Visit note: pipeline patrol and search operator

The customer patrols pipelines and searches open country from places without a runway. They want an unarmed flying-wing drone with a daylight zoom camera and a thermal camera, launched from the catapult they already own. Other survey firms ask for the same, so plan on 150 aircraft a year.

What they need:
- Four hours in the air at 65 km/h, and 100 km/h when a call is urgent.
- Take-off mass 10.5 kg at most, span 3.1 m at most.
- It travels in a van. It must come apart by hand, without tools, and no piece may be over 1.4 m long or wide.
- Both cameras held steady, seeing from the horizon to straight down and out to either side.
- It comes down in a small rough clearing with nobody to catch it, and the cameras survive. If the main battery fails in flight, it must still come down under control.
- Light rain, and hours parked in the sun with the skin 40 K warmer than on the day it was built.

The catapult is fixed. Its carriage pushes from behind, along the line of flight, at 6 g. It has two cups for round ends of 28 mm diameter, 890 mm between centres. While the aircraft is rigged, two cord loops hold it back in the cups, and each may pull as hard as a cup pushes. The loops come off before the shot.

Money: the parts we make ourselves should cost no more than €3,000 an aircraft, with bought units on top, and all tooling together no more than €30,000.

We are a small aircraft workshop. We have no laminating room and nobody trained for lay-up, and that won't change for this order.

## Design

**What the air and the catapult ask**

At 10.5 kg the wing lifts 103 N. With 1.19 m² of area, flight at 65 km/h (200 Pa) needs a lift coefficient of 103 / (200 × 1.19) = 0.43, or 0.50 at 12.1 kg, which leaves room for turns below a stall near 1. I take 4 g for gusts. The catapult gives 10.5 × 6 × 9.81 / 2 = 309 N per cup, and I size for 350 N. A tailless aircraft also needs its balance point ahead of the neutral point. The 2.95 kg battery therefore stands right against the spar frame, which puts the balance at y = 590, about 12% of the mean chord ahead.

**Where to cut the wing**

One joint on the centre line would be simplest, but at the 3.1 m limit each half is 1.55 m long, and the cut runs through the battery bay. I cut twice instead, 482 mm from the centre. A 25 × 22 carbon tube joins the panels. At 4 g and 12 kg a panel brings about 59 N m to the joint, and 59,000 / 614 mm³ = 96 MPa, which is easy for carbon. A drag pin 150 mm behind the tube stops the panel turning. A sprung plunger drops into the pin's groove, and its knob stands out of the upper shell, so no tool is needed. The root plug connects as the panel slides on.

**Skins without laminating**

Bought carbon skins would be lightest, but their moulds would come out of the €30,000 for tooling, and I haven't costed them. Formed ASA is cheap, but over 913 mm of panel it grows 913 × 0.00009 × 40 = 3.3 mm in the sun, while the carbon spar stays put. The panel skins are therefore 0.8 mm birch plywood, laser-cut and bent hot. Plywood bends only one way, so the panels have straight lines from root to tip.

The centre shells curve both ways and have to be vacuum-formed ASA. Seven die-cut foam ribs a side, with the plywood ribs, leave no bay over 33 mm wide between 104 and 420 mm from the centre. The elevons have ASA skins too, but are free to grow. They are held at the inner hinge lug, and the far end moves 573 × 0.00009 × 40 = 2.1 mm into a gap of 2.5 mm.

Most frames, the main ribs and the spar webs are laser-cut plywood that slots together, which saves jigs at 150 a year. Small shaped parts are printed. The one injection mould goes to the camera head's nose, which combines the outer skin and the lining of the camera slot.

**Coming down in a clearing**

A belly landing at 65 km/h brings ½ × 10.5 × 18.1² = 1,720 J, and the fins and the camera head touch before the belly. At the 12.1 kg that I estimate below, a parachute of 4.5 m² should sink at about 5.9 m/s, or 211 J. An air cushion of 700 × 300 mm, whose bleed valves hold 7 kPa, pushes with 1,470 N. Over the 200 mm before the fins touch it absorbs 294 J, against 235 J including the aircraft's own drop. Valves for 4.4 kPa would let it absorb only 185 J.

Opening at 110 km/h pulls 650 N in each front leg of the bridle. Two aluminium beams lead this into the joiner and the spar frame. The battery then pulls forward with 2.95 kg × 1,300 N / 10.5 kg = 365 N, so a webbing girth ties it to the same beams. The latch servo gives 14 N at its finger (0.25 N m over 17.5 mm), against the friction caused by the foam seal's push and less than 1 N from the hatch spring. That friction has yet to be measured. A servo release drops the canopy after touchdown, so wind can't drag the aircraft.

**The catapult's push**

Two 28 mm tubes, 890 mm apart, run along the line of flight from printed sockets on the trailing edge. They slide out of the cups when the carriage stops. The push crosses a shoulder of 52 mm², at 6.8 MPa. The left tube houses an aerial, and the compass sits where the right one enters its socket, far from the motor leads. For the cord loops each leading edge has a bent 3 mm hook, whose leg leans forward by 35°. The loops pull aft and, over the wing's nose, about 25° upward, so the pull draws them into the bends; from legs that leaned back they could slip off. With a loop at the bend's outer end, 350 N × 10.9 mm over 21.2 × 3² / 6 gives 120 MPa, under two thirds of the yield of 5052-H32.

**A head that rolls and tilts**

A turret under the belly would take the cushion's place. The cameras go in the nose, so the propeller goes to the tail. The whole head rolls ±90°, and a cradle inside tilts from 20° up to 115° down.

Both axes use frameless motors without gears, so no backlash disturbs the picture. With 1.35 kg at a 70 mm radius of gyration, reaching 120°/s in 0.1 s takes 0.14 N m; the roll motor is rated 0.3. The balanced cradle needs about 0.02 of its 0.1 N m. Without a counterweight the head's centre of mass lies nearly 8 mm off the roll axis by my estimate, and holding it would use a third of the rated torque. A steel weight in the shell corrects that.

Two 6805 bearings stand 33 mm apart. If the parachute's 124 m/s² acts across the axis, the front one carries 167 × 195 / 33 = 990 N, against a static rating of about 2.6 kN. The yoke, the prongs and the cradle's frame are milled 6061, and shaft and stubs turned 7075.

**Propeller and elevons**

At 6,300 rpm a 10-inch pitch advances 96 km/h at most, so the propeller has 14 inches. At 110 km/h I estimate 13 N of drag: 400 W of thrust, or 0.86 N m at 70% efficiency. The bought motor is rated 1.2. The blades fold back once the motor is braked, clear of the parachute.

The full 572 Pa of 110 km/h on a whole elevon gives 32 N at 33 mm, or 1.1 N m. The servo's rated 1.0 N m becomes 1.4 through a 14 mm arm and a 20 mm horn, and more at the ends of travel.

Full speed shakes the tail at 105 Hz. Four carbon longerons and a sleeve round the motor posts should put its first mode near 120 Hz.

**Power and leads**

The eight-cell pack feeds the motor through an arming plug that cuts nothing else. A small backup pack keeps autopilot, servos, propeller brake and parachute alive. Head leads pass through the hollow roll shaft and twist there, which ±90° allows without a slip ring. Cameras, autopilot, radio, servos, battery, parachute and cushion are bought; three circuit boards are our own.

**Building and servicing**

Frames and joiner are bonded together with the harness in place, laid in the lower shell and closed with the upper one. Cushion, power board and parachute tub follow, then the camera unit, the motor and the finished panels. The power board lifts out through the parachute bay, and the camera unit comes off once the brow is removed, its plug pulled and four screws undone.

**Against the brief**

- Mass 10.5 kg: missed. I estimate 12.1 kg; plywood and ASA outweigh laminate, and the camera unit takes 1.9 kg. Will the buyer accept that? Bought carbon skins alone wouldn't save 1.6 kg, as the present skins weigh under 2 kg in all.
- Four hours: missed. 725 Wh / 240 W = 3.0 h, and a bigger pack would add to the mass. Four hours need 960 Wh, at least 0.96 kg more battery; would two and a half do for the buyer, with 725 - 2.5 × 240 = 125 Wh kept for the climb and a reserve?
- 100 km/h: to be tested; I expect about 113.
- Span: met, 2,816 of 3,100 mm, over the fin screws.
- Van: missed until the propeller blades are held spread. Then the body is 1,212 mm long and 1,216 mm across the joiner, and a panel about 950 by 780 mm. Folded back, the blades make the body 1,418 mm long, which is 18 mm too much. They swing freely, so each aircraft needs a push-on clip that holds them out, with a red streamer so that nobody launches with it on. The clip isn't drawn yet. The panels come off without tools.
- View: met by 115° of tilt down and 90° of roll each way, though the slot's edge hides what lies more than 8° above the horizon from the thermal camera. Steadiness is to be tested. Straight ahead neither motor can correct yaw; that needs a third axis or a stabilised picture, neither in the model.
- Landing: to be tested. At 12.1 kg it sinks at 5.9 m/s and brings about 235 J. The cushion takes 0.21 m² × 7,000 Pa × 0.2 m = 294 J, but 5.9 m/s presumes 5.6 m² of drag area, with the wing's help. A plain canopy alone (coefficient 0.8) sinks at 7.3 m/s and brings 350 J, so its maker must confirm the drag, or it must grow. Its seams and the equipment plate have to be checked for the 1,470 N.
- Main battery failure: to be tested in flight.
- Rain: to be tested. A bulkhead, sealed windows and drains serve it.
- Sun: to be tested. The centre shells have little margin at 40 K, if any: held fast they are squeezed by 0.36%, and a flat 33 mm bay buckles near 0.2%. The help from their curve must be worked out, or the bays narrowed.
- Catapult: the cups' size and spacing are met. At 12.1 kg each cup pushes 356 N, just over my 350, so a proof load is due. The hooks get one too, with the cord loops led as on the carriage, before anyone rigs an aircraft: a slipped loop could drop it on them. The model that follows has neither a lighter airframe nor a bigger battery, and the buyer's answers on mass and flight time hold up its release.
- Tail vibration: to be tapped out on the first aircraft. A full pack could take the motor toward 33.6 × 230 / 60 = 129 Hz, so the controller must cap it at 6,300 rpm.
- €3,000 and €30,000: not costed, which must be done before release. Plywood skins, slotted frames, die-cut foam, printed fittings and a single injection mould serve both.

design.py (build123d, millimetres) builds the pieces and their assembly, and ends with product, the parts list, where each made piece names the folder of its shop programs. Its other words: bodies: what moves as one, the first standing still; joins: how the copies of a body hold; joints: a tree, each at 0 in the pose drawn; after: joints that move first; stops: copies that meet at the end of a range; loops: pins that close a linkage; springs: their two ends; cables: drawn only; order: each copy with the way it comes from, and how far; show: about six seconds of the product at work; yearly: how many are made in a year; spec: the ratings, loads, sizes and flows of such a product; drives: what moves each axis; tools: tool points with their payload; balances: it walks, flies, swims or balances. Part 1 of 5:

FILE: design.py
"""Flying-wing camera drone: a swept wing with two elevons, a roll-and-tilt camera head, a folding pusher propeller, a parachute and a landing cushion."""

import functools
import math
from bisect import bisect
from itertools import accumulate

from build123d import *


# ---------------------------------------------------------------- sizes
# x runs along the span (the left wing is +x), the nose points to -y.
# The airframe is laid out in the wing's own plane, which stands nose up against the pod's axis.
INCIDENCE, WING_Z = 3.5, 256
APEX, ROOT_TE = 207, 763                # leading and trailing edge on the centre line
LE_SWEEP, TE_SWEEP = 27, 17.7
JOINT, TIP = 482, 1403                  # half spans to the panel joint and to the fin
WEDGE, TE_HALF = 0.115, 1.0             # slope and edge of the section's straight rear part
CREST = {1: 0.45, -1: 0.7}              # share of the chord that is curved, above and below
FILLET = [(55, 0.62), (67, 0.56), (76, 0.36), (85, 0.13), (94, 0.025), (103, 0)]  # x, swelling of the root
FILLET_SHARE, ROOT_R = {1: 0.55, -1: 1}, 7     # the upper fillet is smaller
# Pod: y, half width, depth, height, fullness below and above
POD = [(241, 70, 92, 49, 2.3, 2), (280, 73, 94, 58, 2.95, 2.2), (330, 75, 94, 66, 3.6, 2.55), (410, 77, 91, 74, 4, 3),
       (520, 78, 85, 81, 4, 3), (640, 76, 77, 85, 4, 3), (740, 70, 71, 85, 3.8, 2.8), (830, 60, 64, 79, 3.3, 2.55),
       (910, 52, 55, 69, 2.75, 2.4), (975, 47, 37, 61, 2.3, 2.4)]
POD_NOSE, POD_TAIL, POD_DRAFT = POD[0][0], POD[-1][0], 2
# The centre shells, which curve both ways, are formed ASA on close foam ribs, and the elevons ASA that is free to grow
SHELL, SKIN, COVER, CUFF_T, ELEVON_SKIN = 0.8, 0.8, 1.3, 1, 0.5
BOND, SEAM, SLOT_PLAY = 0.15, 0.1, 0.2  # glue line, half the gap between two skins, play of a slotted joint
RIB, WEB, END_RIB = 3, 3, 6

# Centre section, inside
FRONT_FRAME, BATTERY_FRAME, SPAR_FRAME, REAR_FRAME, MOTOR_FRAME = 335, 453, 561, 780, 954
CENTRE_RIBS = [(104, RIB), (250, RIB), (420, RIB), (JOINT - END_RIB - 0.2, END_RIB)]
CENTRE_HOLES = [(302, 385, 445, 505, 594), (385, 440, 505, 594), (515, 594, 760), (515, 594, 740)]
FOAM_RIBS, FOAM_BRIDGE = (140, 177, 213, 283, 317, 352, 386), 7     # they leave the shells no bay over 33 wide between the ribs at 104 and 420
FOAM_HOLES = (341, 385, 429, 473, 517, 595, 782, 816)
# Four carbon longerons and the sleeve round the motor's posts put the tail's first mode near 120 Hz, above the propeller's 105 at full speed
LONGERON, LONGERON_AT, LONGERON_Y, LONGERON_GLUE = (10, 2), {1: 0.82, -1: 0.9}, (559, 964), 0.45     # section; share of the pod's half width, above and below
JOINER_Y, JOINER_D, JOINER_HALF, SLEEVE_D = 640, 25, 608, 27
LEAD_Y, LEAD_HOLE, ROOT_PLUG, ROOT_GROMMET = 688, 13, (24, 8), (30, 14)
DRAG_Y, DRAG_D, LOCK_X, DRAG_GROOVE = 790, 10, 464, (6, 4)      # the groove's diameter and width; it leaves the lock's pin 0.5 each way
LOCK_THREAD, LOCK_PIN, LOCK_BODY, LOCK_KNOB, LOCK_STROKE = (6, 0.75, 3.6), 3, (8, 12), (12, 9), 3.5     # a sprung indexing plunger on each side
DRAG_BLOCK_OUT = [(6.6, -5), (7, -4.6), (7, 0), (9, 0), (9, 19)]
DRAG_BLOCK_IN = [(5.8, -5), (5.1, -4.3), (5.1, 19)]
FLOOR_Z, FLOOR_HALF, FLOOR_TAB, SILL = -70, 58, 60, 6
# The battery stands against the spar frame: the aircraft then balances at BALANCE_Y, 12% of the mean chord ahead of its neutral point.
BATTERY, BALANCE_Y, STRAP_AT, STRAP = (108, 100, 128), 590, (20, 66), (20, 1.2)
BATTERY_PAD, PAD_Z = (15, 1, 80), -17   # keeps the pack off the ends of the bridle beams' tenons
BATTERY_Y, BATTERY_LEADS = SPAR_FRAME - BATTERY_PAD[1] - BATTERY[1], (-27, 40)
GIRTH_Z, GIRTH_END = 2, 569             # the girth runs round the battery and its stop, and back through slots in the bridle beams
POWER_SOCKET, ROOT_SOCKET, BACKUP_SOCKET = (21, 10, 18), (*ROOT_PLUG, 14), (10, 5, 10)      # XT90, MPX and XT30
BAY_SOCKETS = [(-66, -2, POWER_SOCKET), (66, 8, ROOT_SOCKET), (66, -20, BACKUP_SOCKET)]     # x and z in the battery frame: battery, camera, backup battery
BAY_HOLE_X, DRAINS, DRAIN_D = 86, (400, 510, 850), 3
BEAM_X, BEAM_T, BEAM_RIM, BEAM_EYE, EYE_D, TENON, TENONS_Z = 42, 3, 15.5, (574, 59), 10, 10, (-9, 13, 35, 57)
PLATE, PLATE_TOP, PLATE_HALF, PLATE_TAIL, PLATE_END = 1.5, -37, 47, 29, 875
CLINCH_D, STANDOFF, POST_LENGTH = 4.2, 8, 45
POWER_BOARD, POWER_Y, POWER_HOLES, BOARD = (104, 90), 712, (96, 82), 1.6       # it lies lengthwise behind the joiner, and lifts out through the parachute bay
TRAY, TRAY_Y, TRAY_T, MOUNTS, MOUNT = (66, 58), 596, 2, [(x, y) for y in (572, 620) for x in (-28, 28)], 8
CONTROLLER, CONTROLLER_Y, CONTROLLER_HOLES = (36, 76, 22), 815, 96      # its screws are reached through the parachute bay and the middle vent
SHELF_Z, NOSE_SHELF = 24, (44, 38)
ARMING = (-CENTRE_RIBS[0][0] + 5, 535)
RADIO, RADIO_Y, RADIO_LUGS = (56, 36, 16), 500, [(-22, -22), (22, 22)]
RADIO_SINK, RADIO_SINK_T = (70, -29, 66), 2       # length, bottom and top; 30 of it stand in the airflow over the left wing's root
SADDLE_Y, SADDLE_HALF, BELLY_SCREWS = 742, 58, [(58, 303), (53, 742)]
CUSHION_BAY, CUSHION_R, CUSHION_RAIL, CUSHION_BOLTS = (42, 570, 730), 10, (8, 4.5), [(x, 656) for x in (-16, 16)]     # half width, from, to
# Its bag is sewn on off centre, so that it stands under the balance point; its two chambers, one behind the other, resist pitching
CUSHION_LEAD = sum(CUSHION_BAY[1:]) // 2 - BALANCE_Y
CUSHION_DOOR = [size + 0.3 * way for size, way in zip((*CUSHION_BAY, CUSHION_R), (-1, 1, -1, -1))]

# Hatches on the pod's back
BATTERY_BAY, BATTERY_LID, LID_SCREWS = (56, 357, 533), (61, 340, 551), (348, 542)   # half width, from, to
CHUTE_BAY, CHUTE_LID, LID_R, PARACHUTE = (50, 566, 770), (55, 560, 776), 12, (92, 137, 61)
HATCH_SEAL, SEAL_GAP, BUNG_D = (3, 1.5), 1, 6     # foam tape, squeezed by a third; the hole for working the latch by hand
TUB_WALL, TUB_FLOOR, TUB_PARTITION, TUB_NOSE, LATCH_Y, LATCH_Z, LATCH_TURN = 1.4, 2, 607, 36, 596, 66, 80
PACK_END, PACK_RISE, PACK_RIBS, BRIDLE_SLOT, SLOT_RIM = 765.5, 4, 20, (22, 9), 2
TUB_DRAIN, NIPPLE_D, HOSE_D, HOSE_OUT = (-6, 764), 4, 5, 892
RELEASE, RELEASE_AT, RELEASE_HOOK, RELEASE_AXIS, RELEASE_TURN = (32, 16, 30), (28, 618), (10, 4), 26, 110       # case; the hook's radius and thickness
# From the release to a beam's eye and to the joiner: with these legs the aircraft hangs level under the canopy, over its cushion
BRIDLE_FRONT, BRIDLE_REAR, RELEASE_LEAD = 165, 214, 260      # the release's lead, from the tub's floor, stays slack beside the rear leg
LATCH_SERVO, LATCH_SHAFT, LATCH_HOLES = (23, 12, 26), 5.5, 28
HATCH_HINGE_Y, HATCH_HINGE_RISE, HATCH_PIN, HATCH_TURN = 787, 8, (3, 40), 165
SPRING_WIRE, SPRING_D, SPRING_COILS, SPRING_LEG = 1.1, 7, 16, 18     # 140 N mm when shut, three times the hatch's weight, at 1,200 N/mm2; 18 N mm when open
SPRING_DROOP, SPRING_ROOM = {-1: 20, 1: 30}, 12     # the slopes of the leaf's leg and the base's
VENTS, VENT = [(x, 880) for x in (-14, 0, 14)], (6, 44)

RUB_STRIP, RUB_STRIP_ENDS = (6, 3), [(30, 795), (16, 965)]     # section; x and y of its ends, under the left side of the tail

# Leading edge and trailing tubes
CUFF_WIDTH, CUFF_ROOT, CHIN_END, TRIM_R, TAIL_LIP = 52, 84, 313, 5, 1.6
HOOK_X, HOOK_WIDTH, HOOK_T, HOOK_PITCH, HOOK_NOSE, HOOK_BLOCK = 445, 28, 3, 13, 22, 10
HOOK_FOOT, HOOK_R, HOOK_ANGLE, HOOK_LEG, HOOK_STAND, HOOK_BOLTS = (-6, 8), 5, 35, 18, 6, (448, 467)
HOOK_TENON = (470, 479)                 # where the hook's block enters the end rib
PROBE_X, PROBE_Z, PROBE_D, PROBE_TIP, PROBE_LENGTH = -243, -7, 6, 262, 112
NIPPLE, NIPPLE_PITCH = (1.8, 8), 3      # for the probe's two hoses
# The catapult's carriage pushes on the ends of the trailing tubes, which lie along the line of flight and slide out of its cups when it stops
TUBE_X, TUBE_Z, TUBE_D, SOCKET_D = 445, 197, 28, 31
SOCKET_TIP, SOCKET_FULL, SOCKET_END, TUBE_END, TUBE_SEAT = 745, 885, 964, 1050, 20
SOCKET_LIPS = (110, 205)                # the upper and the lower lip end before they get thinner than two beads
AERIAL_D, AERIAL_Y = 12, 740            # one aerial lies in the left tube and one along the span, square to it; the right tube holds the compass

# Wing panels, inside
PANEL_RIBS = [(JOINT + 0.2, END_RIB), (607, RIB), (850, RIB), (1050, RIB), (1220, RIB), (TIP - 11, RIB)]
TIP_RIB, SPAR_AT, CAP = 8, 0.22, (8, 1)
STIFFENERS, FOAM, ROD_NOTCH = [(0.37, 1, 5), (0.52, 1, 2), (0.64, 0, 4)], 4, (954, 14, 10)     # share of the chord, first and last rib; x, width and floor
NOSE_STRIP_X, NOSE_STRIP, NOSE_STRIP_T = (497, 1390), 10, 0.5
ELEVON_X, ELEVON_LENGTH, ELEVON_CHORD, ELEVON_GAP = 935, 860, 66, 2.5       # 40 K of sun move the elevon's far end by 2
SHROUD, REAR_WEB_AT, HINGE_D, HINGE_BORE = 4, 14, 3, 3.03     # the skin's edge and the rear web, ahead of the hinge
HINGE_PIN = (-468, 490)                 # captive between the root rib and the fin; with the fin off it draws out
HINGE_LUGS, ELEVON_RIB, LUG_PLAY = 143, 2, 0.3
# Two ribs hold the elevon at the inner hinge lug, and it is free to grow from there
ELEVON_RIBS = [*[-HINGE_LUGS + end * ((RIB + ELEVON_RIB) / 2 + LUG_PLAY) for end in (-1, 1)], HINGE_LUGS - 6,
               *[end * x for x in (285, (ELEVON_LENGTH - ELEVON_RIB) / 2) for end in (-1, 1)]]
HORN, HORN_T, SERVO_ARM, SERVO_AT, SERVO_TURN = 20, 2, 14, (-108, 2), 38
SERVO, SERVO_GAP, SERVO_SHAFT, SERVO_HOLES = (33, 35, 15), 7, 8, 42    # case; from the arm's plane; the shaft off its middle
SERVO_BAY, ROD_SLOT, COVER_SCREWS = (-8, 44, -142, -78), (5, -34), [(x, y) for y in (-136, -84) for x in (-12.5, 48.5)]
CLEVIS_LENGTH, LINK_PIN, LINK_EYE = 22, 2, 2.03
FIN_T, FIN_WASHER = 2, 0.8
FIN = [(894, 236, 22), (1029, 0, 6), (1214, 0, 20), (1235, 183, 22)]    # y, z and radius of each corner
FIN_SCREWS = [(975 + 106 * k, 2 - 3 * k) for k in range(3)]

# Camera head. Pieces on the roll axis measure z backward from the collar's front edge.
AXIS_Z, COLLAR_Y, CRADLE_AT = 219, 209, 59
TILT_AXIS = (-3, -12)                   # y and z in the cradle: its centre of mass
HEAD = [(-38, 0), (-33, 30), (-16, 59), (12, 81), (50, 94), (95, 98), (140, 95), (178, 85), (208, 69)]   # y, radius
HEAD_WALL, HEAD_SEAM, HEAD_BORE, HEAD_LIP, DRAFT = 1.5, 105, 63.4, (65.4, 5), 0.6
SLOT_HALF, SLOT_TOP, SLOT_TURN, SLOT_END, SLOT_R, SLOT_DEPTH = 34, 25, 70, 135, 18, 24
BROW = [(10, 104, 94), (45, 106, 109), (90, 108, 111), (140, 103, 105), (185, 92, 94), (235, 83, 88), (285, 90, 88), (338, 104, 88)]  # y, half axes
BROW_HALF, BROW_R, BROW_T, BROW_SCREWS = 67, 14, 2, (256, 282)
COLLAR_R, COLLAR_BAND, SPIGOT_R, COLLAR_WEB, COLLAR_END, COLLAR_SCREWS_Z = 68, 25, 61, (38, 40), 47, 42.5
SPIGOT_BORE, NOSE_BORE, KEY_R, KEY_D, QUARTERS = 55, 2 * SPIGOT_R + 0.3, 64, 3, (45, 135, 225, 315)
# The gimbal's mechanism
TIGHT = 0.02                            # a pressed pin's seat is so much under size, and a sliding or bonded part's so much over
COLLAR_OUT = [(COLLAR_R - 0.4, 0), (COLLAR_R, 0.4), (COLLAR_R, COLLAR_BAND), (SPIGOT_R, COLLAR_BAND), (SPIGOT_R, COLLAR_END - 1), (SPIGOT_R - 1, COLLAR_END)]
COLLAR_IN = [(66.4, 0), (66.4, COLLAR_BAND - 3.5), (59.5, COLLAR_BAND - 3.5), (59.5, COLLAR_WEB[0]), (22, COLLAR_WEB[0]), (22, COLLAR_WEB[1] - 0.5),
             (22.5, COLLAR_WEB[1]), (SPIGOT_BORE, COLLAR_WEB[1]), (SPIGOT_BORE, COLLAR_END)]
HOUSING_BOLTS_R = 25.5
STOP_R, STOP_PINS, STOP_PIN = 63.6, (-20, 200), (4, 12)                 # in the collar's shoulder; the neck ring's finger meets them at 95 degrees each way
STOP_FINGER = (62, 26, 19.5)                                            # inner radius, angle, end
TILT_STOP_R, TILT_STOPS, TILT_FINGER, TILT_PIN = 19, (-81, 81), -47, (3, 8)     # two pins in a prong and one in the cradle, which meet at -25 and 119 degrees
WEIGHT_R, WEIGHT_T, WEIGHT_AT, WEIGHT_ARC, TRIM_AT = (83, 95.9), 15, 240, 46, 16     # the weight that balances the head about the roll axis: radii, thickness, angles
ROLL_BEARING, ROLL_BEARINGS_Z = (25, 37, 7, 28.8), (5, 38)              # 6805: bore, outside, width, inner ring
ROLL_MOTOR, ROLL_MOTOR_Z, HOUSING_END, BOARD_BOLTS_R = (60, 38, 25.04, 12), 49, 67, 35   # outside, air gap, bore, length
HOUSING_OUT = [(20.2, 5), (20.5, 5.3), (20.5, 34), (21.98, 35.5), (21.98, COLLAR_WEB[1]), (32, COLLAR_WEB[1]), (32, HOUSING_END - 5), (39, HOUSING_END - 5), (39, HOUSING_END)]
# The ring nut clamps inner rings, spacers and rotor solid on the shaft. The front outer ring is bonded; the rear one slides, and a wave spring presses it with 60 N.
ROLL_SEAT, ROLL_JOURNAL, WAVE_SPRING = (ROLL_BEARING[1] + TIGHT) / 2, ROLL_BEARING[0] / 2 - TIGHT / 4, (36.6, 32, 0.5, 1.5)     # outside, bore, strip, fitted height
LAND = (ROLL_BEARINGS_Z[0] + ROLL_BEARING[2], ROLL_BEARINGS_Z[1] - WAVE_SPRING[3])
HOUSING_IN = [(19, 5), (ROLL_SEAT, 5.5), (ROLL_SEAT, LAND[0]), (17, LAND[0]), (17, LAND[1]), (ROLL_SEAT, LAND[1]), (ROLL_SEAT, 46.5), (19, 47), (28, 47), (28, ROLL_MOTOR_Z),
              (30.02, ROLL_MOTOR_Z), (30.02, HOUSING_END - 0.5), (30.5, HOUSING_END)]
YOKE_Z, YOKE_T, YOKE_R, SHAFT_BOLTS_R = -18, 6, 62.9, 17
ROLL_SHAFT_OUT = [(10.5, -17), (10.98, -16.5), (10.98, -12), (22, -12), (22, -6), (14.25, -6), (14.25, 5), (ROLL_JOURNAL, 5), (ROLL_JOURNAL, 60), (12, 60.5),
                  (9.2, 60.5), (9.2, 62.5), (10, 62.5), (10, 68.2), (9.2, 69), (8.48, 69), (8.48, 77.5), (8, 78)]
ROLL_SHAFT_IN = [(9.5, -17), (9, -16.5), (9, 52), (6.5, 53.5), (6.5, 77.5), (7, 78)]
ROLL_THREAD, RING_MAGNET, RING_MAGNET_Z = (20, 1, 62.5, 69), (24, 17, 6), 71
GIMBAL_BOARD_D, GIMBAL_BOARD_HOLE, BOARD_SPACER = 96, 27, 5
PRONG_X, PRONG_T, PRONG_R, PRONG_FOOT, PRONG_BOLTS, PRONG_DOWELS, PRONG_DOWEL = 33, 6, 25, 26, 18, 9, (3, 8)
PRONG_LENGTH = COLLAR_Y + YOKE_Z - CRADLE_AT - TILT_AXIS[0]
TILT_BEARING, PRONG_LIP = (12, 21, 5, 14.9), 18.5                       # 6801
# The inner rings are pressed on the stubs; the outer rings slide in their seats, and are bonded where they settle.
TILT_SEAT, TILT_SEAT_DEPTH, TILT_JOURNAL = TILT_BEARING[1] + TIGHT, TILT_BEARING[2] + 0.2, TILT_BEARING[0] / 2 + TIGHT / 4
TILT_MOTOR, TILT_MOTOR_X, CUP_END, CUP_BOLTS_R, CUP_BOLTS = (38, 21, 10.04, 8), 42, 57, 21.5, (30, 150, 210, 330)
TILT_MAGNET, TILT_MAGNET_X, CUP_LEAD, ENCODER_BOARD, ENCODER_TAB = (6, 3), 51, (53, 6), (51, 42), (37, 16)
CUP_OUT = [(8.9, 38.4), (9.23, 38.7), (9.23, 39), (24, 39), (24, CUP_END)]
CUP_IN = [(7.75, 38.4), (7.75, 40.5), (17.5, 40.5), (17.5, TILT_MOTOR_X), (19.02, TILT_MOTOR_X), (19.02, CUP_END - 0.4), (19.4, CUP_END)]
CRADLE_HALF, CRADLE_T, CRADLE_Y, CRADLE_Z, STUB_BOLTS_R = 25, 4, (-45, 48), (-54, 36), 12
STUB_ROOT = [(5.6, 26), (5.98, 26.4), (5.98, 29), (16, 29), (16, 32), (7.25, 32), (7.25, PRONG_X), (TILT_JOURNAL, PRONG_X)]
DRIVE_STUB_OUT = STUB_ROOT + [(TILT_JOURNAL, TILT_MOTOR_X - 0.3), (5.7, TILT_MOTOR_X), (5, TILT_MOTOR_X), (5, 53.2), (4.7, 53.5)]
DRIVE_STUB_IN = [(0, 26), (0, TILT_MAGNET_X), (3.05, TILT_MAGNET_X), (3.05, 53.5)]
IDLER_STUB_OUT = STUB_ROOT + [(TILT_JOURNAL, 40.5), (5.5, 41)]
IDLER_STUB_IN = [(4.4, 26), (4, 26.4), (4, 40.6), (4.4, 41)]
BEZEL_T, ZOOM_Z, THERMAL_Z, HOOD_SEAT, THERMAL_WINDOW = 5, -29, 10, 42, 24       # the slot's top edge hides what lies over 8 degrees up from the thermal camera
HOOD_OUT = [(20.5, -4), (20.9, -3.6), (20.9, 0), (24, 0), (24, 8.5), (23, 9.5)]
HOOD_IN = [(16, -4), (16, 1), (19.1, 1), (19.1, 4), (21.5, 9.5)]
CAMERA_SHELF, CAMERA_SHELF_Y, CRADLE_SHEET, CRADLE_BEND = (-9, -4), (-38, 47.2), 0.8, 3
BEZEL_BOLTS, SHELF_BOLTS, ZOOM_BOLTS, THERMAL_BOLTS, BACK_BOLTS = (-50, 29), (-27, 34), [(-8, 8), (-8, 33)], [(-18.5, -11), (18.5, -11)], (-14, 14)
SHELF_DOWELS, SHELF_DOWEL = (-33, 41), (2.5, 8)
# The rails and the cooling slots under the cradle
RAIL_Y, RAIL_DEPTH, RAIL_SLOT, CRADLE_VENTS, CRADLE_VENT = (-14, -10), 12, (46, 6), (-20, -12, -4, 4), (28, 3)

# Drive. Pieces on the motor's axis measure z backward from the motor's face.
MOTOR_Z, MOTOR_Y, MOTOR_D, MOTOR_BOLTS_R = 209, 1064, 50, 15            # the motor's face: four M4 on a 30 circle
MOTOR_PLATE_T, MOTOR_PLATE_R, POSTS_R = 6, 42.4, 29
MOTOR_SLEEVE = (68, 66.2)                                               # the posts locate it
MOTOR_POST = MOTOR_Y - MOTOR_PLATE_T - MOTOR_FRAME - END_RIB
COWL_R, COWL_WALL, COWL_Z, COWL_ROUND = 44, 1.4, (-98, 58), 11
HUB_Z, HUB, PROP_SHAFT_END = 64, (26, 14), 94
# Once the motor is braked, the air folds the blades back, out of the parachute's way
BLADE_PIVOT, BLADE_ROOT, BLADE_START, BLADE_FOLD, HUB_ARM = (32, 8), (8, 11.6), 48, 90, (41, 14.2)      # radius and z; width and height; the arm's reach and width
BLADE = [(32, 14, 8), (65, 22, 5), (105, 29, 4), (150, 29, 3.2), (200, 21, 2.4), (245, 12, 1.7), (276, 3, 0.8)]     # radius, chord, thickness
BLADE_PITCH = 356                       # 14 inches
WASHER_Z = HUB_Z + HUB[1]
PROP_WASHER_OUT = [(22, 0), (22, 2), (17.95, 2), (17.95, 3.5), (17.5, 4)]
PROP_WASHER_IN = [(4.1, 0), (4.1, 4)]
SPINNER_OUT = [(22, 0), (22, 3), (5, 30, 34)]
SPINNER_IN = [(18.4, 0), (18, 0.4), (18, 8), (9, 16), (1.7, 16), (1.7, 22), (3.25, 22), (3.25, 30)]

# Where the leads meet the maker's boards, from each board's middle
POWER_PLUGS = {"battery plus": (-31, -36), "battery minus": (-8, -36), "to arming plug": (-39, 12), "from arming plug": (-39, 28), "motor plus": (-24, 36),
               "motor minus": (-8, 36), "right elevon": (9, -40), "cushion": (22, -40), "release": (34, -40), "left elevon": (9, 40), "camera": (23, 40),
               "radio": (35, 40), "latch": (46, -22), "autopilot": (46, 3), "backup": (46, 26), "brake": (-9, -10)}
TERMINALS, TERMINAL_HOLE = list(POWER_PLUGS)[:6], 4.3
GIMBAL_PLUGS = {"supply": (0, 39), "roll motor": (-39, 0), "tilt motor": (39, 0), "tilt encoder": (0, -39), "gyro": (-14, -38)}
ROLL_LEAD_HOLE, ROLL_LEAD_D, ENCODER_PLUG = (-23, 9), 10, (33, 0)

PITCH = {2: 0.4, 2.5: 0.45, 3: 0.5, 4: 0.7}
TAP_DEPTH, LEAD_IN = {2.5: 7, 3: 8, 4: 11}, 0.3
CLEAR = {2: 2.4, 2.5: 2.9, 3: 3.4, 4: 4.5}
SIDES = (1, -1)                         # left and right, or upper and lower


# ---------------------------------------------------------------- lines of the airframe
def sin(angle):
    return math.sin(math.radians(angle))


def cos(angle):
    return math.cos(math.radians(angle))


def tan(angle):
    return math.tan(math.radians(angle))


def lead(x):
    return APEX + abs(x) * tan(LE_SWEEP)


def trail(x):
    return ROOT_TE + abs(x) * tan(TE_SWEEP)


def chord_point(x, share):
    return lead(x) + share * (trail(x) - lead(x))


def ahead_of_hinge(x, distance):
    return trail(x) - (ELEVON_CHORD + distance) / cos(TE_SWEEP)


def blend(rows, at):
    """The sizes between two rows, on curves that pass through all rows and never overshoot them."""
    rates = [[(v - u) / (b[0] - a[0]) for u, v in zip(a, b)] for a, b in zip(rows, rows[1:])]
    slopes = [rates[0], *([2 * p * q / (p + q) if p * q > 0 else 0 for p, q in zip(a, b)] for a, b in zip(rates, rates[1:])), rates[-1]]
    k = min(max(bisect([r[0] for r in rows], at) - 1, 0), len(rows) - 2)
    h = rows[k + 1][0] - rows[k][0]
    t = (at - rows[k][0]) / h
    return [(1 + 2 * t) * (1 - t) ** 2 * a + t * (1 - t) ** 2 * h * p + t * t * (3 - 2 * t) * b + t * t * (t - 1) * h * q
            for a, b, p, q in zip(rows[k], rows[k + 1], slopes[k], slopes[k + 1])][1:]


def foil(x, side, u, inset):
    """A point (y, height) of the wing section's curved part, from the nose (u = 0) to its end (u = 1), inset from the outside."""
    chord = trail(x) - lead(x)
    swell = blend(FILLET, max(x, FILLET[0][0]))[0] * FILLET_SHARE[side] if x < FILLET[-1][0] else 0

    def outside(u):
        share = CREST[side] * (1 - cos(90 * u))
        w = min(max((share - 0.13) / 0.22, 0), 1)
        return lead(x) + share * chord, (WEDGE * chord * (1 - share) * (1 + swell * w * w * (3 - 2 * w)) + TE_HALF) * sin(90 * u)

    (y, h), (y0, h0), (y1, h1) = outside(u), outside(u - 1e-5), outside(u + 1e-5)
    step = math.hypot(y1 - y0, h1 - h0)
    inset *= math.hypot(1, tan(LE_SWEEP) * (h1 - h0) / step)
    return y + inset * (h1 - h0) / step, h - inset * (y1 - y0) / step


def foil_end(x, inset):
    return trail(x) - inset, TE_HALF + inset * (WEDGE - math.hypot(1, WEDGE))


@functools.cache
def foil_table(x, side, inset):
    return [foil(x, side, k / 120, inset) for k in range(121)] + [foil_end(x, inset)]


def depth(x, y, side, inset):
    """How far the wing reaches above or below its plane."""
    table = foil_table(abs(x), side, inset)
    k = min(max(bisect([p[0] for p in table], y) - 1, 0), len(table) - 2)
    (y0, h0), (y1, h1) = table[k], table[k + 1]
    return h0 + (h1 - h0) * (y - y0) / (y1 - y0)


def flank(y, inset=0.0):
    """Half the thickness of the wing's rear part, y behind the elevon's hinge and square to it."""
    slope = WEDGE / cos(TE_SWEEP)
    return TE_HALF + slope * (ELEVON_CHORD - y) - inset * math.hypot(1, slope)


@functools.cache
def pod_quarter(y, side, inset, count=14):
    """Points (x, z) of the pod's section from the wing's plane to the keel or the crown, evenly spaced."""
    half, low, high, full_low, full_high = blend(POD, y)
    high, full = (high, full_high) if side > 0 else (low, full_low)

    def outside(angle):
        r = (abs(cos(angle)) ** full + abs(sin(angle)) ** full) ** (-1 / full)
        return (half - tan(POD_DRAFT) * high * r * sin(angle)) * r * cos(angle), high * r * sin(angle)

    run = [0, *accumulate(math.dist(outside(a), outside(a + 1)) for a in range(90))]
    points = [(half - inset, 0)]
    for k in range(1, count):
        s = run[-1] * k / count
        a = bisect(run, s) - 1
        a += (s - run[a]) / (run[a + 1] - run[a])
        (x, z), (x0, z0), (x1, z1) = outside(a), outside(a - 0.01), outside(a + 0.01)
        step = math.hypot(x1 - x0, z1 - z0)
        points.append((x - inset * (z1 - z0) / step, side * (z + inset * (x1 - x0) / step)))
    return points + [(0, side * (high - inset))]


def across(quarter):
    return quarter + [(-x, z) for x, z in quarter[-2::-1]]


def curve(points):
    return Edge.make_spline([Vector(p) for p in points], parameters=list(range(len(points))))


POD_STATIONS = [POD_NOSE - 14 + 19 * k for k in range(41)]


@functools.cache
def pod(side, inset):
    """The upper or the lower half of the pod; it reaches a little past its shells' edges."""
    def section(y):
        (x0, _), (x1, z1), *_ = quarter = pod_quarter(y, side, inset)
        points = [(x, y, z) for x, z in across([(2 * x0 - x1, -z1), *quarter])]
        return Wire([curve(points), Edge.make_line(points[-1], points[0])])

    return Solid.make_loft([section(y) for y in POD_STATIONS])


def wing_section(x, side, inset):
    """Half a section: the curved part and the straight tail, both reaching a little past the parting."""
    points = [(x, y, side * h) for y, h in (foil(x, side, k / 20, inset) for k in range(-1, 21))]
    (y, h), foot = foil_end(x, inset), -side * (2 + inset / 4)
    corners = [points[-1], (x, y, side * h), (x, y, foot), points[0]]
    return Wire([curve(points), *Wire.make_polygon(corners, close=False).edges()])


@functools.cache
def wing(side, inset, start, end):
    """The upper or the lower half of the left wing between two stations."""
    return Solid.make_loft([wing_section(x, side, inset) for x in (start, end)], ruled=True)


@functools.cache
def centre_body(side, inset, end, back=POD_STATIONS[-1] + 1):
    """Half of the pod with both wing roots, out to x = end and back to y = back."""
    root = Solid.make_loft([wing_section(x, side, inset) for x in range(FILLET[0][0], FILLET[-1][0] + 1, 4)])
    left = root.fuse(wing(side, inset, FILLET[-1][0], end))
    body = pod(side, inset).fuse(left, left.mirror(Plane.YZ)) & block(-end - 1, end + 1, 0, back, -side * (1 + inset / 4), side * 150)
    creases = [e for e in body.edges() if FILLET[0][0] < abs((e @ 0.5).X) < FILLET[3][0] and 50 < abs((e @ 0).Y - (e @ 1).Y) and 5 < side * (e @ 0.5).Z < 55]
    return body.solid().fillet(ROOT_R + inset, creases)


def on_pod(x, y, side, inset=0.0):
    """A place on the pod's skin, with z pointing out of it."""
    def height(x, y):
        table = pod_quarter(y, side, inset, 90)[::-1]
        k = bisect([p[0] for p in table], abs(x)) - 1
        (x0, z0), (x1, z1) = table[k], table[k + 1]
        return z0 + (z1 - z0) * (abs(x) - x0) / (x1 - x0)

    normal = Vector(height(x - 1, y) - height(x + 1, y), height(x, y - 1) - height(x, y + 1), 2) * side
    return Plane((x, y, height(x, y)), x_dir=Vector(0, 1, 0).cross(normal), z_dir=normal).location


def brow_body(inset):
    def section(y):
        (half, high), (next_half, next_high) = blend(BROW, y), blend(BROW, y + 1)
        points = []
        for a in range(0, 181, 10):
            normal = Vector(high * cos(a), 0, half * sin(a)).normalized()
            slope = normal.dot(Vector((next_half - half) * cos(a), 0, (next_high - high) * sin(a)))
            points.append(Vector(half * cos(a), y, high * sin(a)) - normal * inset * math.hypot(1, slope))
        return Wire([curve(points), Edge.make_line(points[-1], points[0])])

    return Solid.make_loft([section(BROW[0][0] - 16 + 14 * k) for k in range(27)])


def nose_body(inset, start=20, end=JOINT + 40):
    """The wing's nose alone, for the cuffs and the nose strips."""
    root = max(start, FILLET[-1][0])
    reach = (root - start) / (end - root)
    halves = []
    for side in SIDES:
        ends = [[Vector(x, y, side * h) for y, h in (foil(x, side, k / 20, inset) for k in range(13))] for x in (root, end)]
        halves.append([[p + (p - q) * reach for p, q in zip(*ends)], ends[1]])
    return Solid.make_loft([Wire([curve(upper), Edge.make_line(upper[-1], lower[-1]), curve(lower)]) for upper, lower in zip(*halves)], ruled=True)


# ---------------------------------------------------------------- frames of reference
def way(point, direction):
    """A place whose z points along a direction."""
    return Plane(point, z_dir=direction).location


def radial(radius, angle, z):
    return way((radius * cos(angle), radius * sin(angle), z), (cos(angle), sin(angle), 0))


def ring(radius, angles, z=0):
    return [(radius * cos(a), radius * sin(a), z) for a in angles]


def rib_place(x, thickness, side):
    return Plane((x if side > 0 else -x - thickness, 0, 0), x_dir=(0, 1, 0), z_dir=(1, 0, 0)).location


def facing(hand):
    """z toward the left or the right wing tip, y up."""
    return Rot(0, 0, 90 - 90 * hand) * SIDEWAYS[1]


def frame_place(y, thickness):
    return Plane.XZ.offset(-y - thickness).location


def hinge_place(side):
    """The middle of an elevon's hinge: x along it, y backward."""
    return Pos(side * ELEVON_X, ahead_of_hinge(ELEVON_X, 0), 0) * Rot(0, 0, side * TE_SWEEP)


def edge_place(x):
    """A point of the leading edge: x along it, y up, z forward."""
    return Pos(x, lead(x), 0) * Rot(0, 0, math.copysign(LE_SWEEP, x)) * Rot(90, 0, 0)


def sweep_at(share):
    return math.degrees(math.atan(chord_point(1, share) - chord_point(0, share)))


def spar_place(side, share=SPAR_AT):
    """The root of a main spar or a stiffener: x along it, y up."""
    return Pos(side * JOINT, chord_point(JOINT, share), 0) * Rot(0, 0, 90 - side * (90 - sweep_at(share))) * Rot(90, 0, 0)


def along_spar(x, share=SPAR_AT):
    return (x - JOINT) / cos(sweep_at(share))


def spar_height(x, side):
    """The web's edge under its cap; it runs straight from root to tip."""
    def under_cap(x):
        return min(depth(x, chord_point(x, SPAR_AT) + dy, side, SKIN + BOND) for dy in (-5, 0, 5)) - CAP[1]

    return under_cap(JOINT) + (under_cap(TIP) - under_cap(JOINT)) * (x - JOINT) / (TIP - JOINT)


WING = Pos(0, 0, WING_Z) * Rot(-INCIDENCE, 0, 0)
ROLL = Pos(0, COLLAR_Y, AXIS_Z) * Rot(-90, 0, 0)
CRADLE = Pos(0, CRADLE_AT, AXIS_Z)
TILT = CRADLE * Pos(0, *TILT_AXIS)
DRIVE = Pos(0, MOTOR_Y, MOTOR_Z) * Rot(-90, 0, 0)
SIDEWAYS = {side: Plane((0, 0, 0), x_dir=(0, 1, 0), z_dir=(side, 0, 0)).location for side in SIDES}
ROLL_IN_WING = WING.inverse() * ROLL
FLANK_LEAN = math.degrees(math.atan(flank(0) - flank(1)))
UPPER_FLANK = Pos(0, 0, flank(0)) * Rot(-FLANK_LEAN, 0, 0)
HATCH_HINGE = Pos(0, HATCH_HINGE_Y, blend(POD, HATCH_HINGE_Y)[2] + HATCH_HINGE_RISE)
FLIP = Rot(180, 0, 0)
ON_FLOOR = (Align.CENTER, Align.CENTER, Align.MIN)
HANGING = (Align.CENTER, Align.CENTER, Align.MAX)


# ---------------------------------------------------------------- features that many pieces share
def block(x0, x1, y0, y1, z0, z1):
    (x0, x1), (y0, y1), (z0, z1) = sorted((x0, x1)), sorted((y0, y1)), sorted((z0, z1))
    return Solid.make_box(x1 - x0, y1 - y0, z1 - z0, Plane((x0, y0, z0)))


def rod(diameter, z0, z1):
    return Solid.make_cylinder(diameter / 2, z1 - z0, Plane((0, 0, z0)))


def tapped(size, length=None):
    """A blind tapped hole going down from z = 0, drilled three pitches deeper."""
    length = length or TAP_DEPTH[size]
    return rod(size, -length, 0).fuse(rod(size - PITCH[size], -length - 3 * PITCH[size], 0))


def dowel_hole(dowel):
    """A blind hole going down from z = 0, in which half of a dowel slides."""
    return rod(dowel[0] + TIGHT, -dowel[1] / 2 - 1, 0)


def turned(outside, inside):
    """The section of a round piece from its outer and inner line (radius, z); a third number makes an arc to that point."""
    with BuildSketch(Plane.XZ) as section:
        with BuildLine():
            points = [*outside, *inside[::-1], outside[0]]
            for a, b in zip(points, points[1:]):
                if len(b) > 2:
                    RadiusArc(a[:2], b[:2], -b[2])
                elif a[:2] != b:
                    Line(a[:2], b)
        make_face()
    return section.sketch


def lead_in(diameter):
    """The chamfer at the mouth of a seat that goes down from z = 0."""
    return Solid.make_cone(diameter / 2 - 1, diameter / 2 + LEAD_IN + 1, LEAD_IN + 2, Plane((0, 0, -LEAD_IN - 1)))


def window(half, y0, y1, radius):
    with BuildSketch() as outline:
        with Locations((0, (y0 + y1) / 2)):
            RectangleRounded(2 * half, y1 - y0, radius)
    return outline.sketch


def mirrored(piece):
    with BuildPart() as other:
        mirror(piece, about=Plane.YZ)
    return other.part


# ---------------------------------------------------------------- centre section: skins
def shell_notches(side):
    """What is trimmed out of a centre shell, seen from above."""
    with BuildSketch() as notches:
        for hand in SIDES:
            with Locations(Pos(hand * HOOK_X, lead(HOOK_X)) * Rot(0, 0, hand * LE_SWEEP)):
                RectangleRounded(HOOK_NOSE + 3, 9, 1.6)
            with Locations((hand * TUBE_X, trail(TUBE_X))):
                SlotOverall(56, 5.5, rotation=90)     # way for the lead of aerial or compass
        with Locations((PROBE_X, lead(PROBE_X))):
            RectangleRounded(PROBE_D + 2, 22, 2)
        if side > 0:
            add(window(*BATTERY_BAY, 10))
            add(window(*CHUTE_BAY, 8))
            with Locations(*VENTS):
                SlotOverall(VENT[1], VENT[0], rotation=90)      # cooling air for the motor controller
            with Locations(*[(hand * LOCK_X, DRAG_Y) for hand in SIDES]):
                Circle(5.5)
            with Locations((CENTRE_RIBS[0][0] - RADIO_SINK_T / 2, RADIO_Y)):
                SlotOverall(RADIO_SINK[0] + 4, RADIO_SINK_T + 1.4, rotation=90)     # sealed round the heat sink
            with Locations(ARMING):
                RectangleRounded(11.5, 23, 3)
        else:
            add(window(*CUSHION_BAY, CUSHION_R))
    return notches.sketch


def collar_screw_seat(angle):
    """The screws bear on the nose ring, which is thicker below."""
    return ROLL_IN_WING * radial(70 if sin(angle) > 0 else 67, angle, COLLAR_SCREWS_Z)


def belly_screw_seat(k, hand):
    x, y = BELLY_SCREWS[k]
    return on_pod(hand * x, y, -1, -0.07 if k else -COVER - BOND - 0.07)


def shell_holes(side):
    """Place and diameter of each hole that is drilled in a centre shell."""
    if side > 0:
        return [(collar_screw_seat(a), 9) for a in QUARTERS[2:]] + [(on_pod(0, y, 1), CLEAR[4]) for y in LID_SCREWS]
    screws = [(collar_screw_seat(a), 9) for a in QUARTERS[:2]] + [(belly_screw_seat(k, hand), CLEAR[4]) for k in (0, 1) for hand in SIDES]
    return screws + [(on_pod(0, y, -1), DRAIN_D) for y in DRAINS] + [(on_pod(TUB_DRAIN[0], HOSE_OUT, -1), HOSE_D + 0.5)]


def tail_lip(hand, side):
    """What the router leaves of the flange along the pod's tail."""
    def section(y):
        x = blend(POD, y)[0]
        return Wire.make_polygon([(hand * (x + u), y, side * z) for u, z in ((-0.5, 0), (TAIL_LIP, 0), (TAIL_LIP, SHELL + 0.2), (-0.5, SHELL + 2))])

    return Solid.make_loft([section(y) for y in POD_STATIONS if y > ROOT_TE])


def trim_corner(hand, side):
    """Where the trailing edge meets the pod the router leaves its radius."""
    x, y = POD[5][1], ROOT_TE
    for _ in range(5):
        x = blend(POD, y)[0] + TAIL_LIP + TRIM_R
        y = trail(x) + TRIM_R / cos(TE_SWEEP)
    inner, outer = x - TRIM_R - 0.4, x + TRIM_R * sin(TE_SWEEP)
    with BuildPart() as corner:
        with BuildSketch():
            Polygon(*[(hand * u, v) for u, v in ((inner, trail(inner) - 0.4), (outer, trail(outer) - 0.4), (x, y), (inner, y))][::hand], align=None)
        extrude(amount=3)
        with Locations((hand * x, y, 0)):
            Cylinder(TRIM_R + 0.05, 3, align=ON_FLOOR, mode=Mode.SUBTRACT)
        with Locations((hand * x, y, SHELL)):
            Cone(TRIM_R - 0.1, TRIM_R + 4.5, 3, align=ON_FLOOR, mode=Mode.SUBTRACT)
    return corner.part if side > 0 else corner.part.mirror(Plane.XY)


@functools.cache
def shell_body(side):
    return centre_body(side, 0, JOINT + 5).fuse(*[tail_lip(hand, side) for hand in SIDES])


def centre_shell(side):
    outside, inside, notches = shell_body(side), centre_body(side, SHELL, JOINT + 15), shell_notches(side)
    corners = [trim_corner(hand, side) for hand in SIDES]
    with BuildPart() as shell:
        add(outside)
        add(corners)
        add(block(-JOINT + SEAM, JOINT - SEAM, POD_NOSE, POD_TAIL, side * SEAM, side * 150), mode=Mode.INTERSECT)
        add(inside, mode=Mode.SUBTRACT)
        extrude(notches, amount=150, both=True, mode=Mode.SUBTRACT)
        add([place * rod(d, -8, 12) for place, d in shell_holes(side)], mode=Mode.SUBTRACT)
    return shell.part


def make_upper_shell():
    return centre_shell(1)


def make_lower_shell():
    return centre_shell(-1)


def cuff_place(hand):
    return edge_place(hand * (JOINT - 1))


def cuff_body(hand, inset):
    body = nose_body(inset)
    return cuff_place(hand).inverse() * (body if hand > 0 else body.mirror(Plane.YZ))


def cuff_window(hand):
    """The opening for the hook's block."""
    return cuff_place(hand).inverse() * edge_place(hand * HOOK_X) * window(HOOK_NOSE / 2 + 1.5, -5.9, 5.9, 3.1)


def cuff(hand):
    """Guard over the leading edge, where the aircraft is handled and lies on the catapult."""
    here, opening = cuff_place(hand).inverse(), cuff_window(hand)
    outside, inside = cuff_body(hand, -BOND - CUFF_T), cuff_body(hand, -BOND)
    with BuildPart() as guard:
        add(outside)
        add(block(0, -hand * 480, -50, 50, -CUFF_WIDTH, 10), mode=Mode.INTERSECT)
        add([inside, here * block(0, hand * CUFF_ROOT, 0, FRONT_FRAME, -50, 50)], mode=Mode.SUBTRACT)
        extrude(opening, amount=10, both=True, mode=Mode.SUBTRACT)
        if hand < 0:
            add(here * PROBE * rod(PROBE_D + 0.3, 0, PROBE_LENGTH), mode=Mode.SUBTRACT)
    return guard.part


PROBE = way((PROBE_X, PROBE_TIP, PROBE_Z), (0, 1, 0))


def make_left_cuff():
    return cuff(1)


def make_right_cuff():
    return cuff(-1)

def make_chin():
    """Guard under the pod's nose and the wing's roots; it carries on the line of the cuffs."""
    outside, inside = centre_body(-1, -BOND - COVER, 110, CHIN_END + 12), centre_body(-1, -BOND, 120, CHIN_END + 17)
    with BuildPart() as chin:
        add(outside)
        add(block(-CUFF_ROOT + 2 * BOND, CUFF_ROOT - 2 * BOND, POD_NOSE + 0.5, CHIN_END, -120, -SEAM), mode=Mode.INTERSECT)
        add(inside, mode=Mode.SUBTRACT)
        add([place * rod(d, -8, 12) for place, d in shell_holes(-1)[:4]], mode=Mode.SUBTRACT)
    return chin.part


NOSE_ARM = (13, 19)                     # the arms widen to leave a wall round their inserts


def make_nose_ring():
    """Takes the camera unit's spigot; two arms reach back to the chin's screws. It stands in the roll axis' frame.
    The print shrinks, so its bore is milled to size, and the collar's dowel lies in an open slot."""
    here = ROLL_IN_WING.inverse()
    sections = [Wire([curve([(x, y, z) for x, z in across(pod_quarter(y, side, SHELL + BOND))]) for side in SIDES]) for y in POD_STATIONS[:9]]
    room = here * Solid.make_loft(sections)
    with BuildPart() as nose:
        with BuildSketch(Plane.XY.offset(COLLAR_BAND)):
            Rectangle(200, 200)
        extrude(amount=COLLAR_END + 3 - COLLAR_BAND)
        for angle in QUARTERS[:2]:
            for z, width in zip((COLLAR_BAND, CHIN_END - COLLAR_Y - 7), NOSE_ARM):
                with BuildSketch(Plane.XY.offset(z)):
                    Rectangle(110, width, rotation=angle, align=(Align.MIN, Align.CENTER))
            loft()
        add(room, mode=Mode.INTERSECT)
        revolve(turned([(SPIGOT_R + 1.1, COLLAR_BAND), (NOSE_BORE / 2, COLLAR_BAND + 1), (NOSE_BORE / 2, 120)], [(0, COLLAR_BAND), (0, 120)]), mode=Mode.SUBTRACT)
        for angle in QUARTERS:
            add(radial(0, angle, COLLAR_SCREWS_Z) * rod(CLEAR[4], 0, 90), mode=Mode.SUBTRACT)
            add(here * collar_screw_seat(angle) * rod(9, 0, 20), mode=Mode.SUBTRACT)
        for hand in SIDES:
            add(here * belly_screw_seat(0, hand) * rod(5, -14, 0), mode=Mode.SUBTRACT)
        add(block(0, KEY_R + KEY_D / 2 + 0.7, -KEY_D / 2 - 0.15, KEY_D / 2 + 0.15, 0, COLLAR_BAND + 6), mode=Mode.SUBTRACT)
    return nose.part


def make_brow():
    """Shade over the camera head."""
    outside, inside = brow_body(0), brow_body(BROW_T)
    with BuildPart() as brow:
        add(outside)
        extrude(window(BROW_HALF, BROW[0][0], BROW[-1][0], BROW_R), amount=150, mode=Mode.INTERSECT)
        add(inside, mode=Mode.SUBTRACT)
        add([Pos(0, y) * rod(CLEAR[3], 60, 120) for y in BROW_SCREWS], mode=Mode.SUBTRACT)
    return brow.part


BROW_TOP = BROW[-1][2]


def make_brow_saddle():
    under_brow, over_pod = brow_body(BROW_T + 0.1), Pos(0, 0, -AXIS_Z) * WING * pod(1, -BOND)
    with BuildPart() as saddle:
        add(block(-32, 32, BROW_SCREWS[0] - 8, BROW_SCREWS[1] + 10, 55, 120))
        add(under_brow, mode=Mode.INTERSECT)
        add(over_pod, mode=Mode.SUBTRACT)
        add([Pos(0, y) * rod(4, 60, 120) for y in BROW_SCREWS], mode=Mode.SUBTRACT)
    return saddle.part


def lid(outline, gap):
    outside, inside = pod(1, -gap - COVER), pod(1, -gap)
    with BuildPart() as cover:
        add(outside)
        extrude(Pos(0, 0, 10) * window(*outline, LID_R), amount=120, mode=Mode.INTERSECT)
        add(inside, mode=Mode.SUBTRACT)
    return cover.part


def make_battery_hatch():
    blank = lid(BATTERY_LID, BOND)
    with BuildPart() as hatch:
        add(blank)
        add([on_pod(0, y, 1) * rod(CLEAR[4], -5, 5) for y in LID_SCREWS], mode=Mode.SUBTRACT)
    return hatch.part


BUNG = on_pod(0, LATCH_Y, 1) * Pos(0, 0, SEAL_GAP + COVER)


def make_parachute_hatch():
    """With the bung out, a screwdriver reaches the latch arm."""
    blank = lid(CHUTE_LID, SEAL_GAP)
    with BuildPart() as hatch:
        add(blank)
        add(BUNG * rod(BUNG_D, -5, 5), mode=Mode.SUBTRACT)
    return hatch.part


def make_cushion_door():
    """Bonded to the cushion's flap; it goes down with the cushion and guards its underside."""
    outside, inside = pod(-1, 0), pod(-1, SHELL)
    with BuildPart() as door:
        add(outside)
        extrude(Pos(0, 0, -130) * window(*CUSHION_DOOR), amount=120, mode=Mode.INTERSECT)
        add(inside, mode=Mode.SUBTRACT)
    return door.part


def make_hatch_pad():
    with BuildPart() as pad:
        Cylinder(8, 8, align=HANGING)
        Hole(2.5)
    return pad.part


# ---------------------------------------------------------------- centre section: frames and ribs
def pod_outline(y, thickness, upright=False):
    """The pod's inside where a frame of that thickness fits; an upright frame stands square to the motor's axis."""
    def point(face, side, k):
        x, z = pod_quarter(face, side, SHELL + BOND)[k]
        if not upright:
            return x, z
        for _ in range(3):
            station = (face - z * sin(INCIDENCE)) / cos(INCIDENCE)
            x, z = pod_quarter(station, side, SHELL + BOND / 3)[k]
        return x, (WING * Pos(x, station, z)).position.Z - MOTOR_Z

    halves = [[min((point(face, side, k) for face in (y, y + thickness)), key=lambda p: math.hypot(*p)) for k in range(15)] for side in SIDES]
    halves[1][0] = halves[0][0]
    return Face(Wire([curve(across(half)) for half in halves]))


def root_outline(y, thickness, end):
    """The inside of the left wing root where a frame fits."""
    def edge(stations, side):
        return [(x, side * min(depth(x, face, side, SHELL + BOND + 0.1 * (x < FILLET[-1][0])) for face in (y, y + thickness))) for x in stations]

    start = FILLET[-1][0]
    runs = [range(FILLET[0][0], start + 1, 3), [start + (end - start) * k / 12 for k in range(13)]]
    (a, b), (c, d) = ([edge(run, side) for run in runs] for side in SIDES)
    return Face(Wire([curve(a), curve(b), Edge.make_line(b[-1], d[-1]), curve(d), curve(c), Edge.make_line(c[0], a[0])]))


def on_longeron(y, hand, side):
    """The middle of a longeron's outer face."""
    return on_pod(hand * LONGERON_AT[side] * blend(POD, y)[0], y, side, SHELL + LONGERON_GLUE)


def longeron_notches(y, upright=False):
    """Where the longerons cross the frame whose rear face lies at y."""
    def notch(hand, side):
        place = on_longeron(y, hand, side)
        if upright:
            place = Pos(0, 0, -MOTOR_Z) * WING * on_longeron((y - place.position.Z * sin(INCIDENCE)) / cos(INCIDENCE), hand, side)
        out = place.z_axis.direction
        return Pos(place.position.X, place.position.Z) * Rot(0, 0, math.degrees(math.atan2(out.Z, out.X))) * Pos(-LONGERON[1] - (BOND if upright else BOND / 3), 0)

    with BuildSketch() as notches:
        with Locations(*[notch(hand, side) for hand in SIDES for side in SIDES]):
            Rectangle(10, LONGERON[0] + (1.5 if upright else 0.6), align=(Align.MIN, Align.CENTER))
    return notches.sketch


def make_front_frame():
    x, thickness = CENTRE_RIBS[0]
    outline, root = pod_outline(FRONT_FRAME, WEB), root_outline(FRONT_FRAME, WEB, x + thickness + 8)
    with BuildPart() as frame:
        with BuildSketch():
            add([outline, root, root.mirror(Plane.YZ)])
            with Locations((0, -18)):
                RectangleRounded(104, 64, 16, mode=Mode.SUBTRACT)
            with Locations(*[(hand * (x + thickness / 2), 30) for hand in SIDES]):
                Rectangle(thickness + SLOT_PLAY, 60, mode=Mode.SUBTRACT)
            with Locations((0, SHELF_Z + RIB / 2)):
                Rectangle(24 + SLOT_PLAY, RIB + SLOT_PLAY, mode=Mode.SUBTRACT)
        extrude(amount=WEB)
    return frame.part


def make_battery_frame():
    """Carries the battery floor and three sockets; its sill takes the foot of the battery's stop."""
    outline, root = pod_outline(BATTERY_FRAME, WEB), root_outline(BATTERY_FRAME, WEB, CENTRE_RIBS[0][0] + 8)
    with BuildPart() as frame:
        with BuildSketch():
            add([outline, root, root.mirror(Plane.YZ)])
            with Locations((0, 50)):
                Rectangle(2 * (CENTRE_RIBS[0][0] - BOND), 160, align=(Align.CENTER, Align.MAX), mode=Mode.INTERSECT)
            add(window(BATTERY[0] / 2 + 3, FLOOR_Z + WEB + SILL, 70, 8), mode=Mode.SUBTRACT)
            with Locations((0, FLOOR_Z + WEB / 2)):
                Rectangle(FLOOR_TAB + SLOT_PLAY, WEB + SLOT_PLAY, mode=Mode.SUBTRACT)
            with Locations(*[(hand * BAY_HOLE_X, 0) for hand in SIDES]):
                SlotOverall(34, 18, rotation=90, mode=Mode.SUBTRACT)
            for x, z, (height, width, _) in BAY_SOCKETS:
                with Locations((x, z)):
                    Rectangle(width + SLOT_PLAY, height + SLOT_PLAY, mode=Mode.SUBTRACT)
        extrude(amount=WEB)
    return frame.part


FRAME_WINDOWS = [(hand * 76, 1) for hand in SIDES]


def bridge_floor(x):
    """The underside of the bridge on which a foam rib crosses the spar frame."""
    return round(depth(x, SPAR_FRAME, 1, SHELL)) - FOAM_BRIDGE


def make_spar_frame():
    """Takes the battery's push at the launch, and in its own plane the lift of the bridle beams."""
    outline, root = pod_outline(SPAR_FRAME, WEB), root_outline(SPAR_FRAME, WEB, sum(CENTRE_RIBS[-1]))
    notches = longeron_notches(SPAR_FRAME + WEB)
    with BuildPart() as frame:
        with BuildSketch():
            add([outline, root, root.mirror(Plane.YZ)])
            add(notches, mode=Mode.SUBTRACT)
            with Locations(*[(hand * (x + FOAM / 2), bridge_floor(x) + 10) for hand in SIDES for x in FOAM_RIBS]):
                Rectangle(FOAM + SLOT_PLAY, 20, mode=Mode.SUBTRACT)
            for x, thickness in CENTRE_RIBS:
                with Locations(*[(hand * (x + thickness / 2), 30) for hand in SIDES]):
                    Rectangle(thickness + SLOT_PLAY, 60, mode=Mode.SUBTRACT)
            with Locations(*[(hand * x, 1) for hand in SIDES for x in (150, 205, 305, 365)]):
                SlotOverall(44, 32, mode=Mode.SUBTRACT)
            with Locations(*FRAME_WINDOWS):
                RectangleRounded(44, 28, 4, mode=Mode.SUBTRACT)
            with Locations((0, 22)):
                SlotOverall(90, 30, rotation=90, mode=Mode.SUBTRACT)
            with Locations(*[(hand * (BEAM_X + BEAM_T / 2), z) for hand in SIDES for z in TENONS_Z]):
                Rectangle(BEAM_T + SLOT_PLAY, TENON + SLOT_PLAY, mode=Mode.SUBTRACT)
            with Locations((0, FLOOR_Z + WEB / 2)):
                Rectangle(FLOOR_TAB + SLOT_PLAY, WEB + SLOT_PLAY, mode=Mode.SUBTRACT)
            with Locations((0, PLATE_TOP - PLATE - SLOT_PLAY / 2)):
                Rectangle(FLOOR_TAB + SLOT_PLAY, 0.8 * WEB, align=(Align.CENTER, Align.MIN), mode=Mode.SUBTRACT)
        extrude(amount=WEB)
    return frame.part


EYE_CHAMFER = 0.8


def make_bridle_beam():
    """Leads the pull of a front leg of the bridle into the joiner, the spar frame and the battery's girth; its foot steadies the equipment plate."""
    (y, z), front = BEAM_EYE, SPAR_FRAME + WEB
    with BuildPart() as beam:
        with BuildSketch():
            Polygon((front, -BEAM_RIM), (JOINER_Y, -BEAM_RIM), (JOINER_Y, BEAM_RIM), (TUB_PARTITION - 2, BEAM_RIM), (y + 10, z + 4), (y + 4, z + 11), (front, z + 11), align=None)
            with Locations(*[(SPAR_FRAME + WEB / 2, height) for height in TENONS_Z]):
                Rectangle(WEB, TENON)
            with Locations((JOINER_Y, 0)):
                Circle(BEAM_RIM)
                Rectangle(10, -PLATE_TOP, align=(Align.CENTER, Align.MAX))
                Circle(JOINER_D / 2 + 0.1, mode=Mode.SUBTRACT)
            with Locations((GIRTH_END + BEAM_T / 2, GIRTH_Z)):
                SlotOverall(STRAP[0] + 2 * BEAM_T, BEAM_T, rotation=90, mode=Mode.SUBTRACT)
            for centre, radius in (((587, 0), 9), ((609, 0), 7), ((579, 28), 9), (BEAM_EYE, EYE_D / 2)):
                with Locations(centre):
                    Circle(radius, mode=Mode.SUBTRACT)
        extrude(amount=BEAM_T)
        chamfer([edge for edge in beam.edges().filter_by(GeomType.CIRCLE) if edge.radius == EYE_D / 2], EYE_CHAMFER)
    return beam.part


def make_rear_frame():
    outline, notches = pod_outline(REAR_FRAME, WEB), longeron_notches(REAR_FRAME + WEB)
    with BuildPart() as frame:
        with BuildSketch():
            add(outline)
            add(notches, mode=Mode.SUBTRACT)
            with Locations((0, 14)):
                RectangleRounded(88, 88, 24, mode=Mode.SUBTRACT)
            with Locations((0, PLATE_TOP - PLATE / 2)):
                Rectangle(2 * PLATE_TAIL + SLOT_PLAY, PLATE + SLOT_PLAY, mode=Mode.SUBTRACT)
                Rectangle(8, PLATE + 4, mode=Mode.SUBTRACT)     # lets the clinch nuts pass
                Rectangle(CONTROLLER[0] + 4, 20, align=(Align.CENTER, Align.MIN), mode=Mode.SUBTRACT)
        extrude(amount=WEB)
    return frame.part


def make_motor_frame():
    outline, notches = pod_outline(MOTOR_FRAME, END_RIB, upright=True), longeron_notches(MOTOR_FRAME + END_RIB, upright=True)
    with BuildPart() as frame:
        with BuildSketch():
            add(outline)
            add(notches, mode=Mode.SUBTRACT)
            Circle(21, mode=Mode.SUBTRACT)
            with Locations(*ring(POSTS_R, QUARTERS)):
                Circle(CLEAR[4] / 2, mode=Mode.SUBTRACT)
        extrude(amount=END_RIB)
    return frame.part


def rib_outline(x, thickness, inset, end):
    """The wing's section where a rib fits between both of its faces, back to y = end."""
    halves = []
    for side in SIDES:
        nose = [foil(x + thickness, side, k / 16, inset) for k in range(17)]
        halves.append([(y, side * min(h, depth(x, y, side, inset))) for y, h in nose])
    upper, lower = halves
    tail = [upper[-1], *[(end, side * depth(x, end, side, inset)) for side in SIDES], lower[-1]]
    return Face(Wire([curve(upper), *Wire.make_polygon(tail, close=False).edges(), curve(lower)]))


def lightening(x, y, largest=18):
    """Centre and radius of a hole that leaves a rim all round."""
    up, down = (depth(x, y, side, SHELL) for side in SIDES)
    return (y, (up - down) / 2), min(round((up + down) / 2 - 8), largest)


RADIO_BOLTS = [(RADIO_Y + y, z) for y, z in RADIO_LUGS]
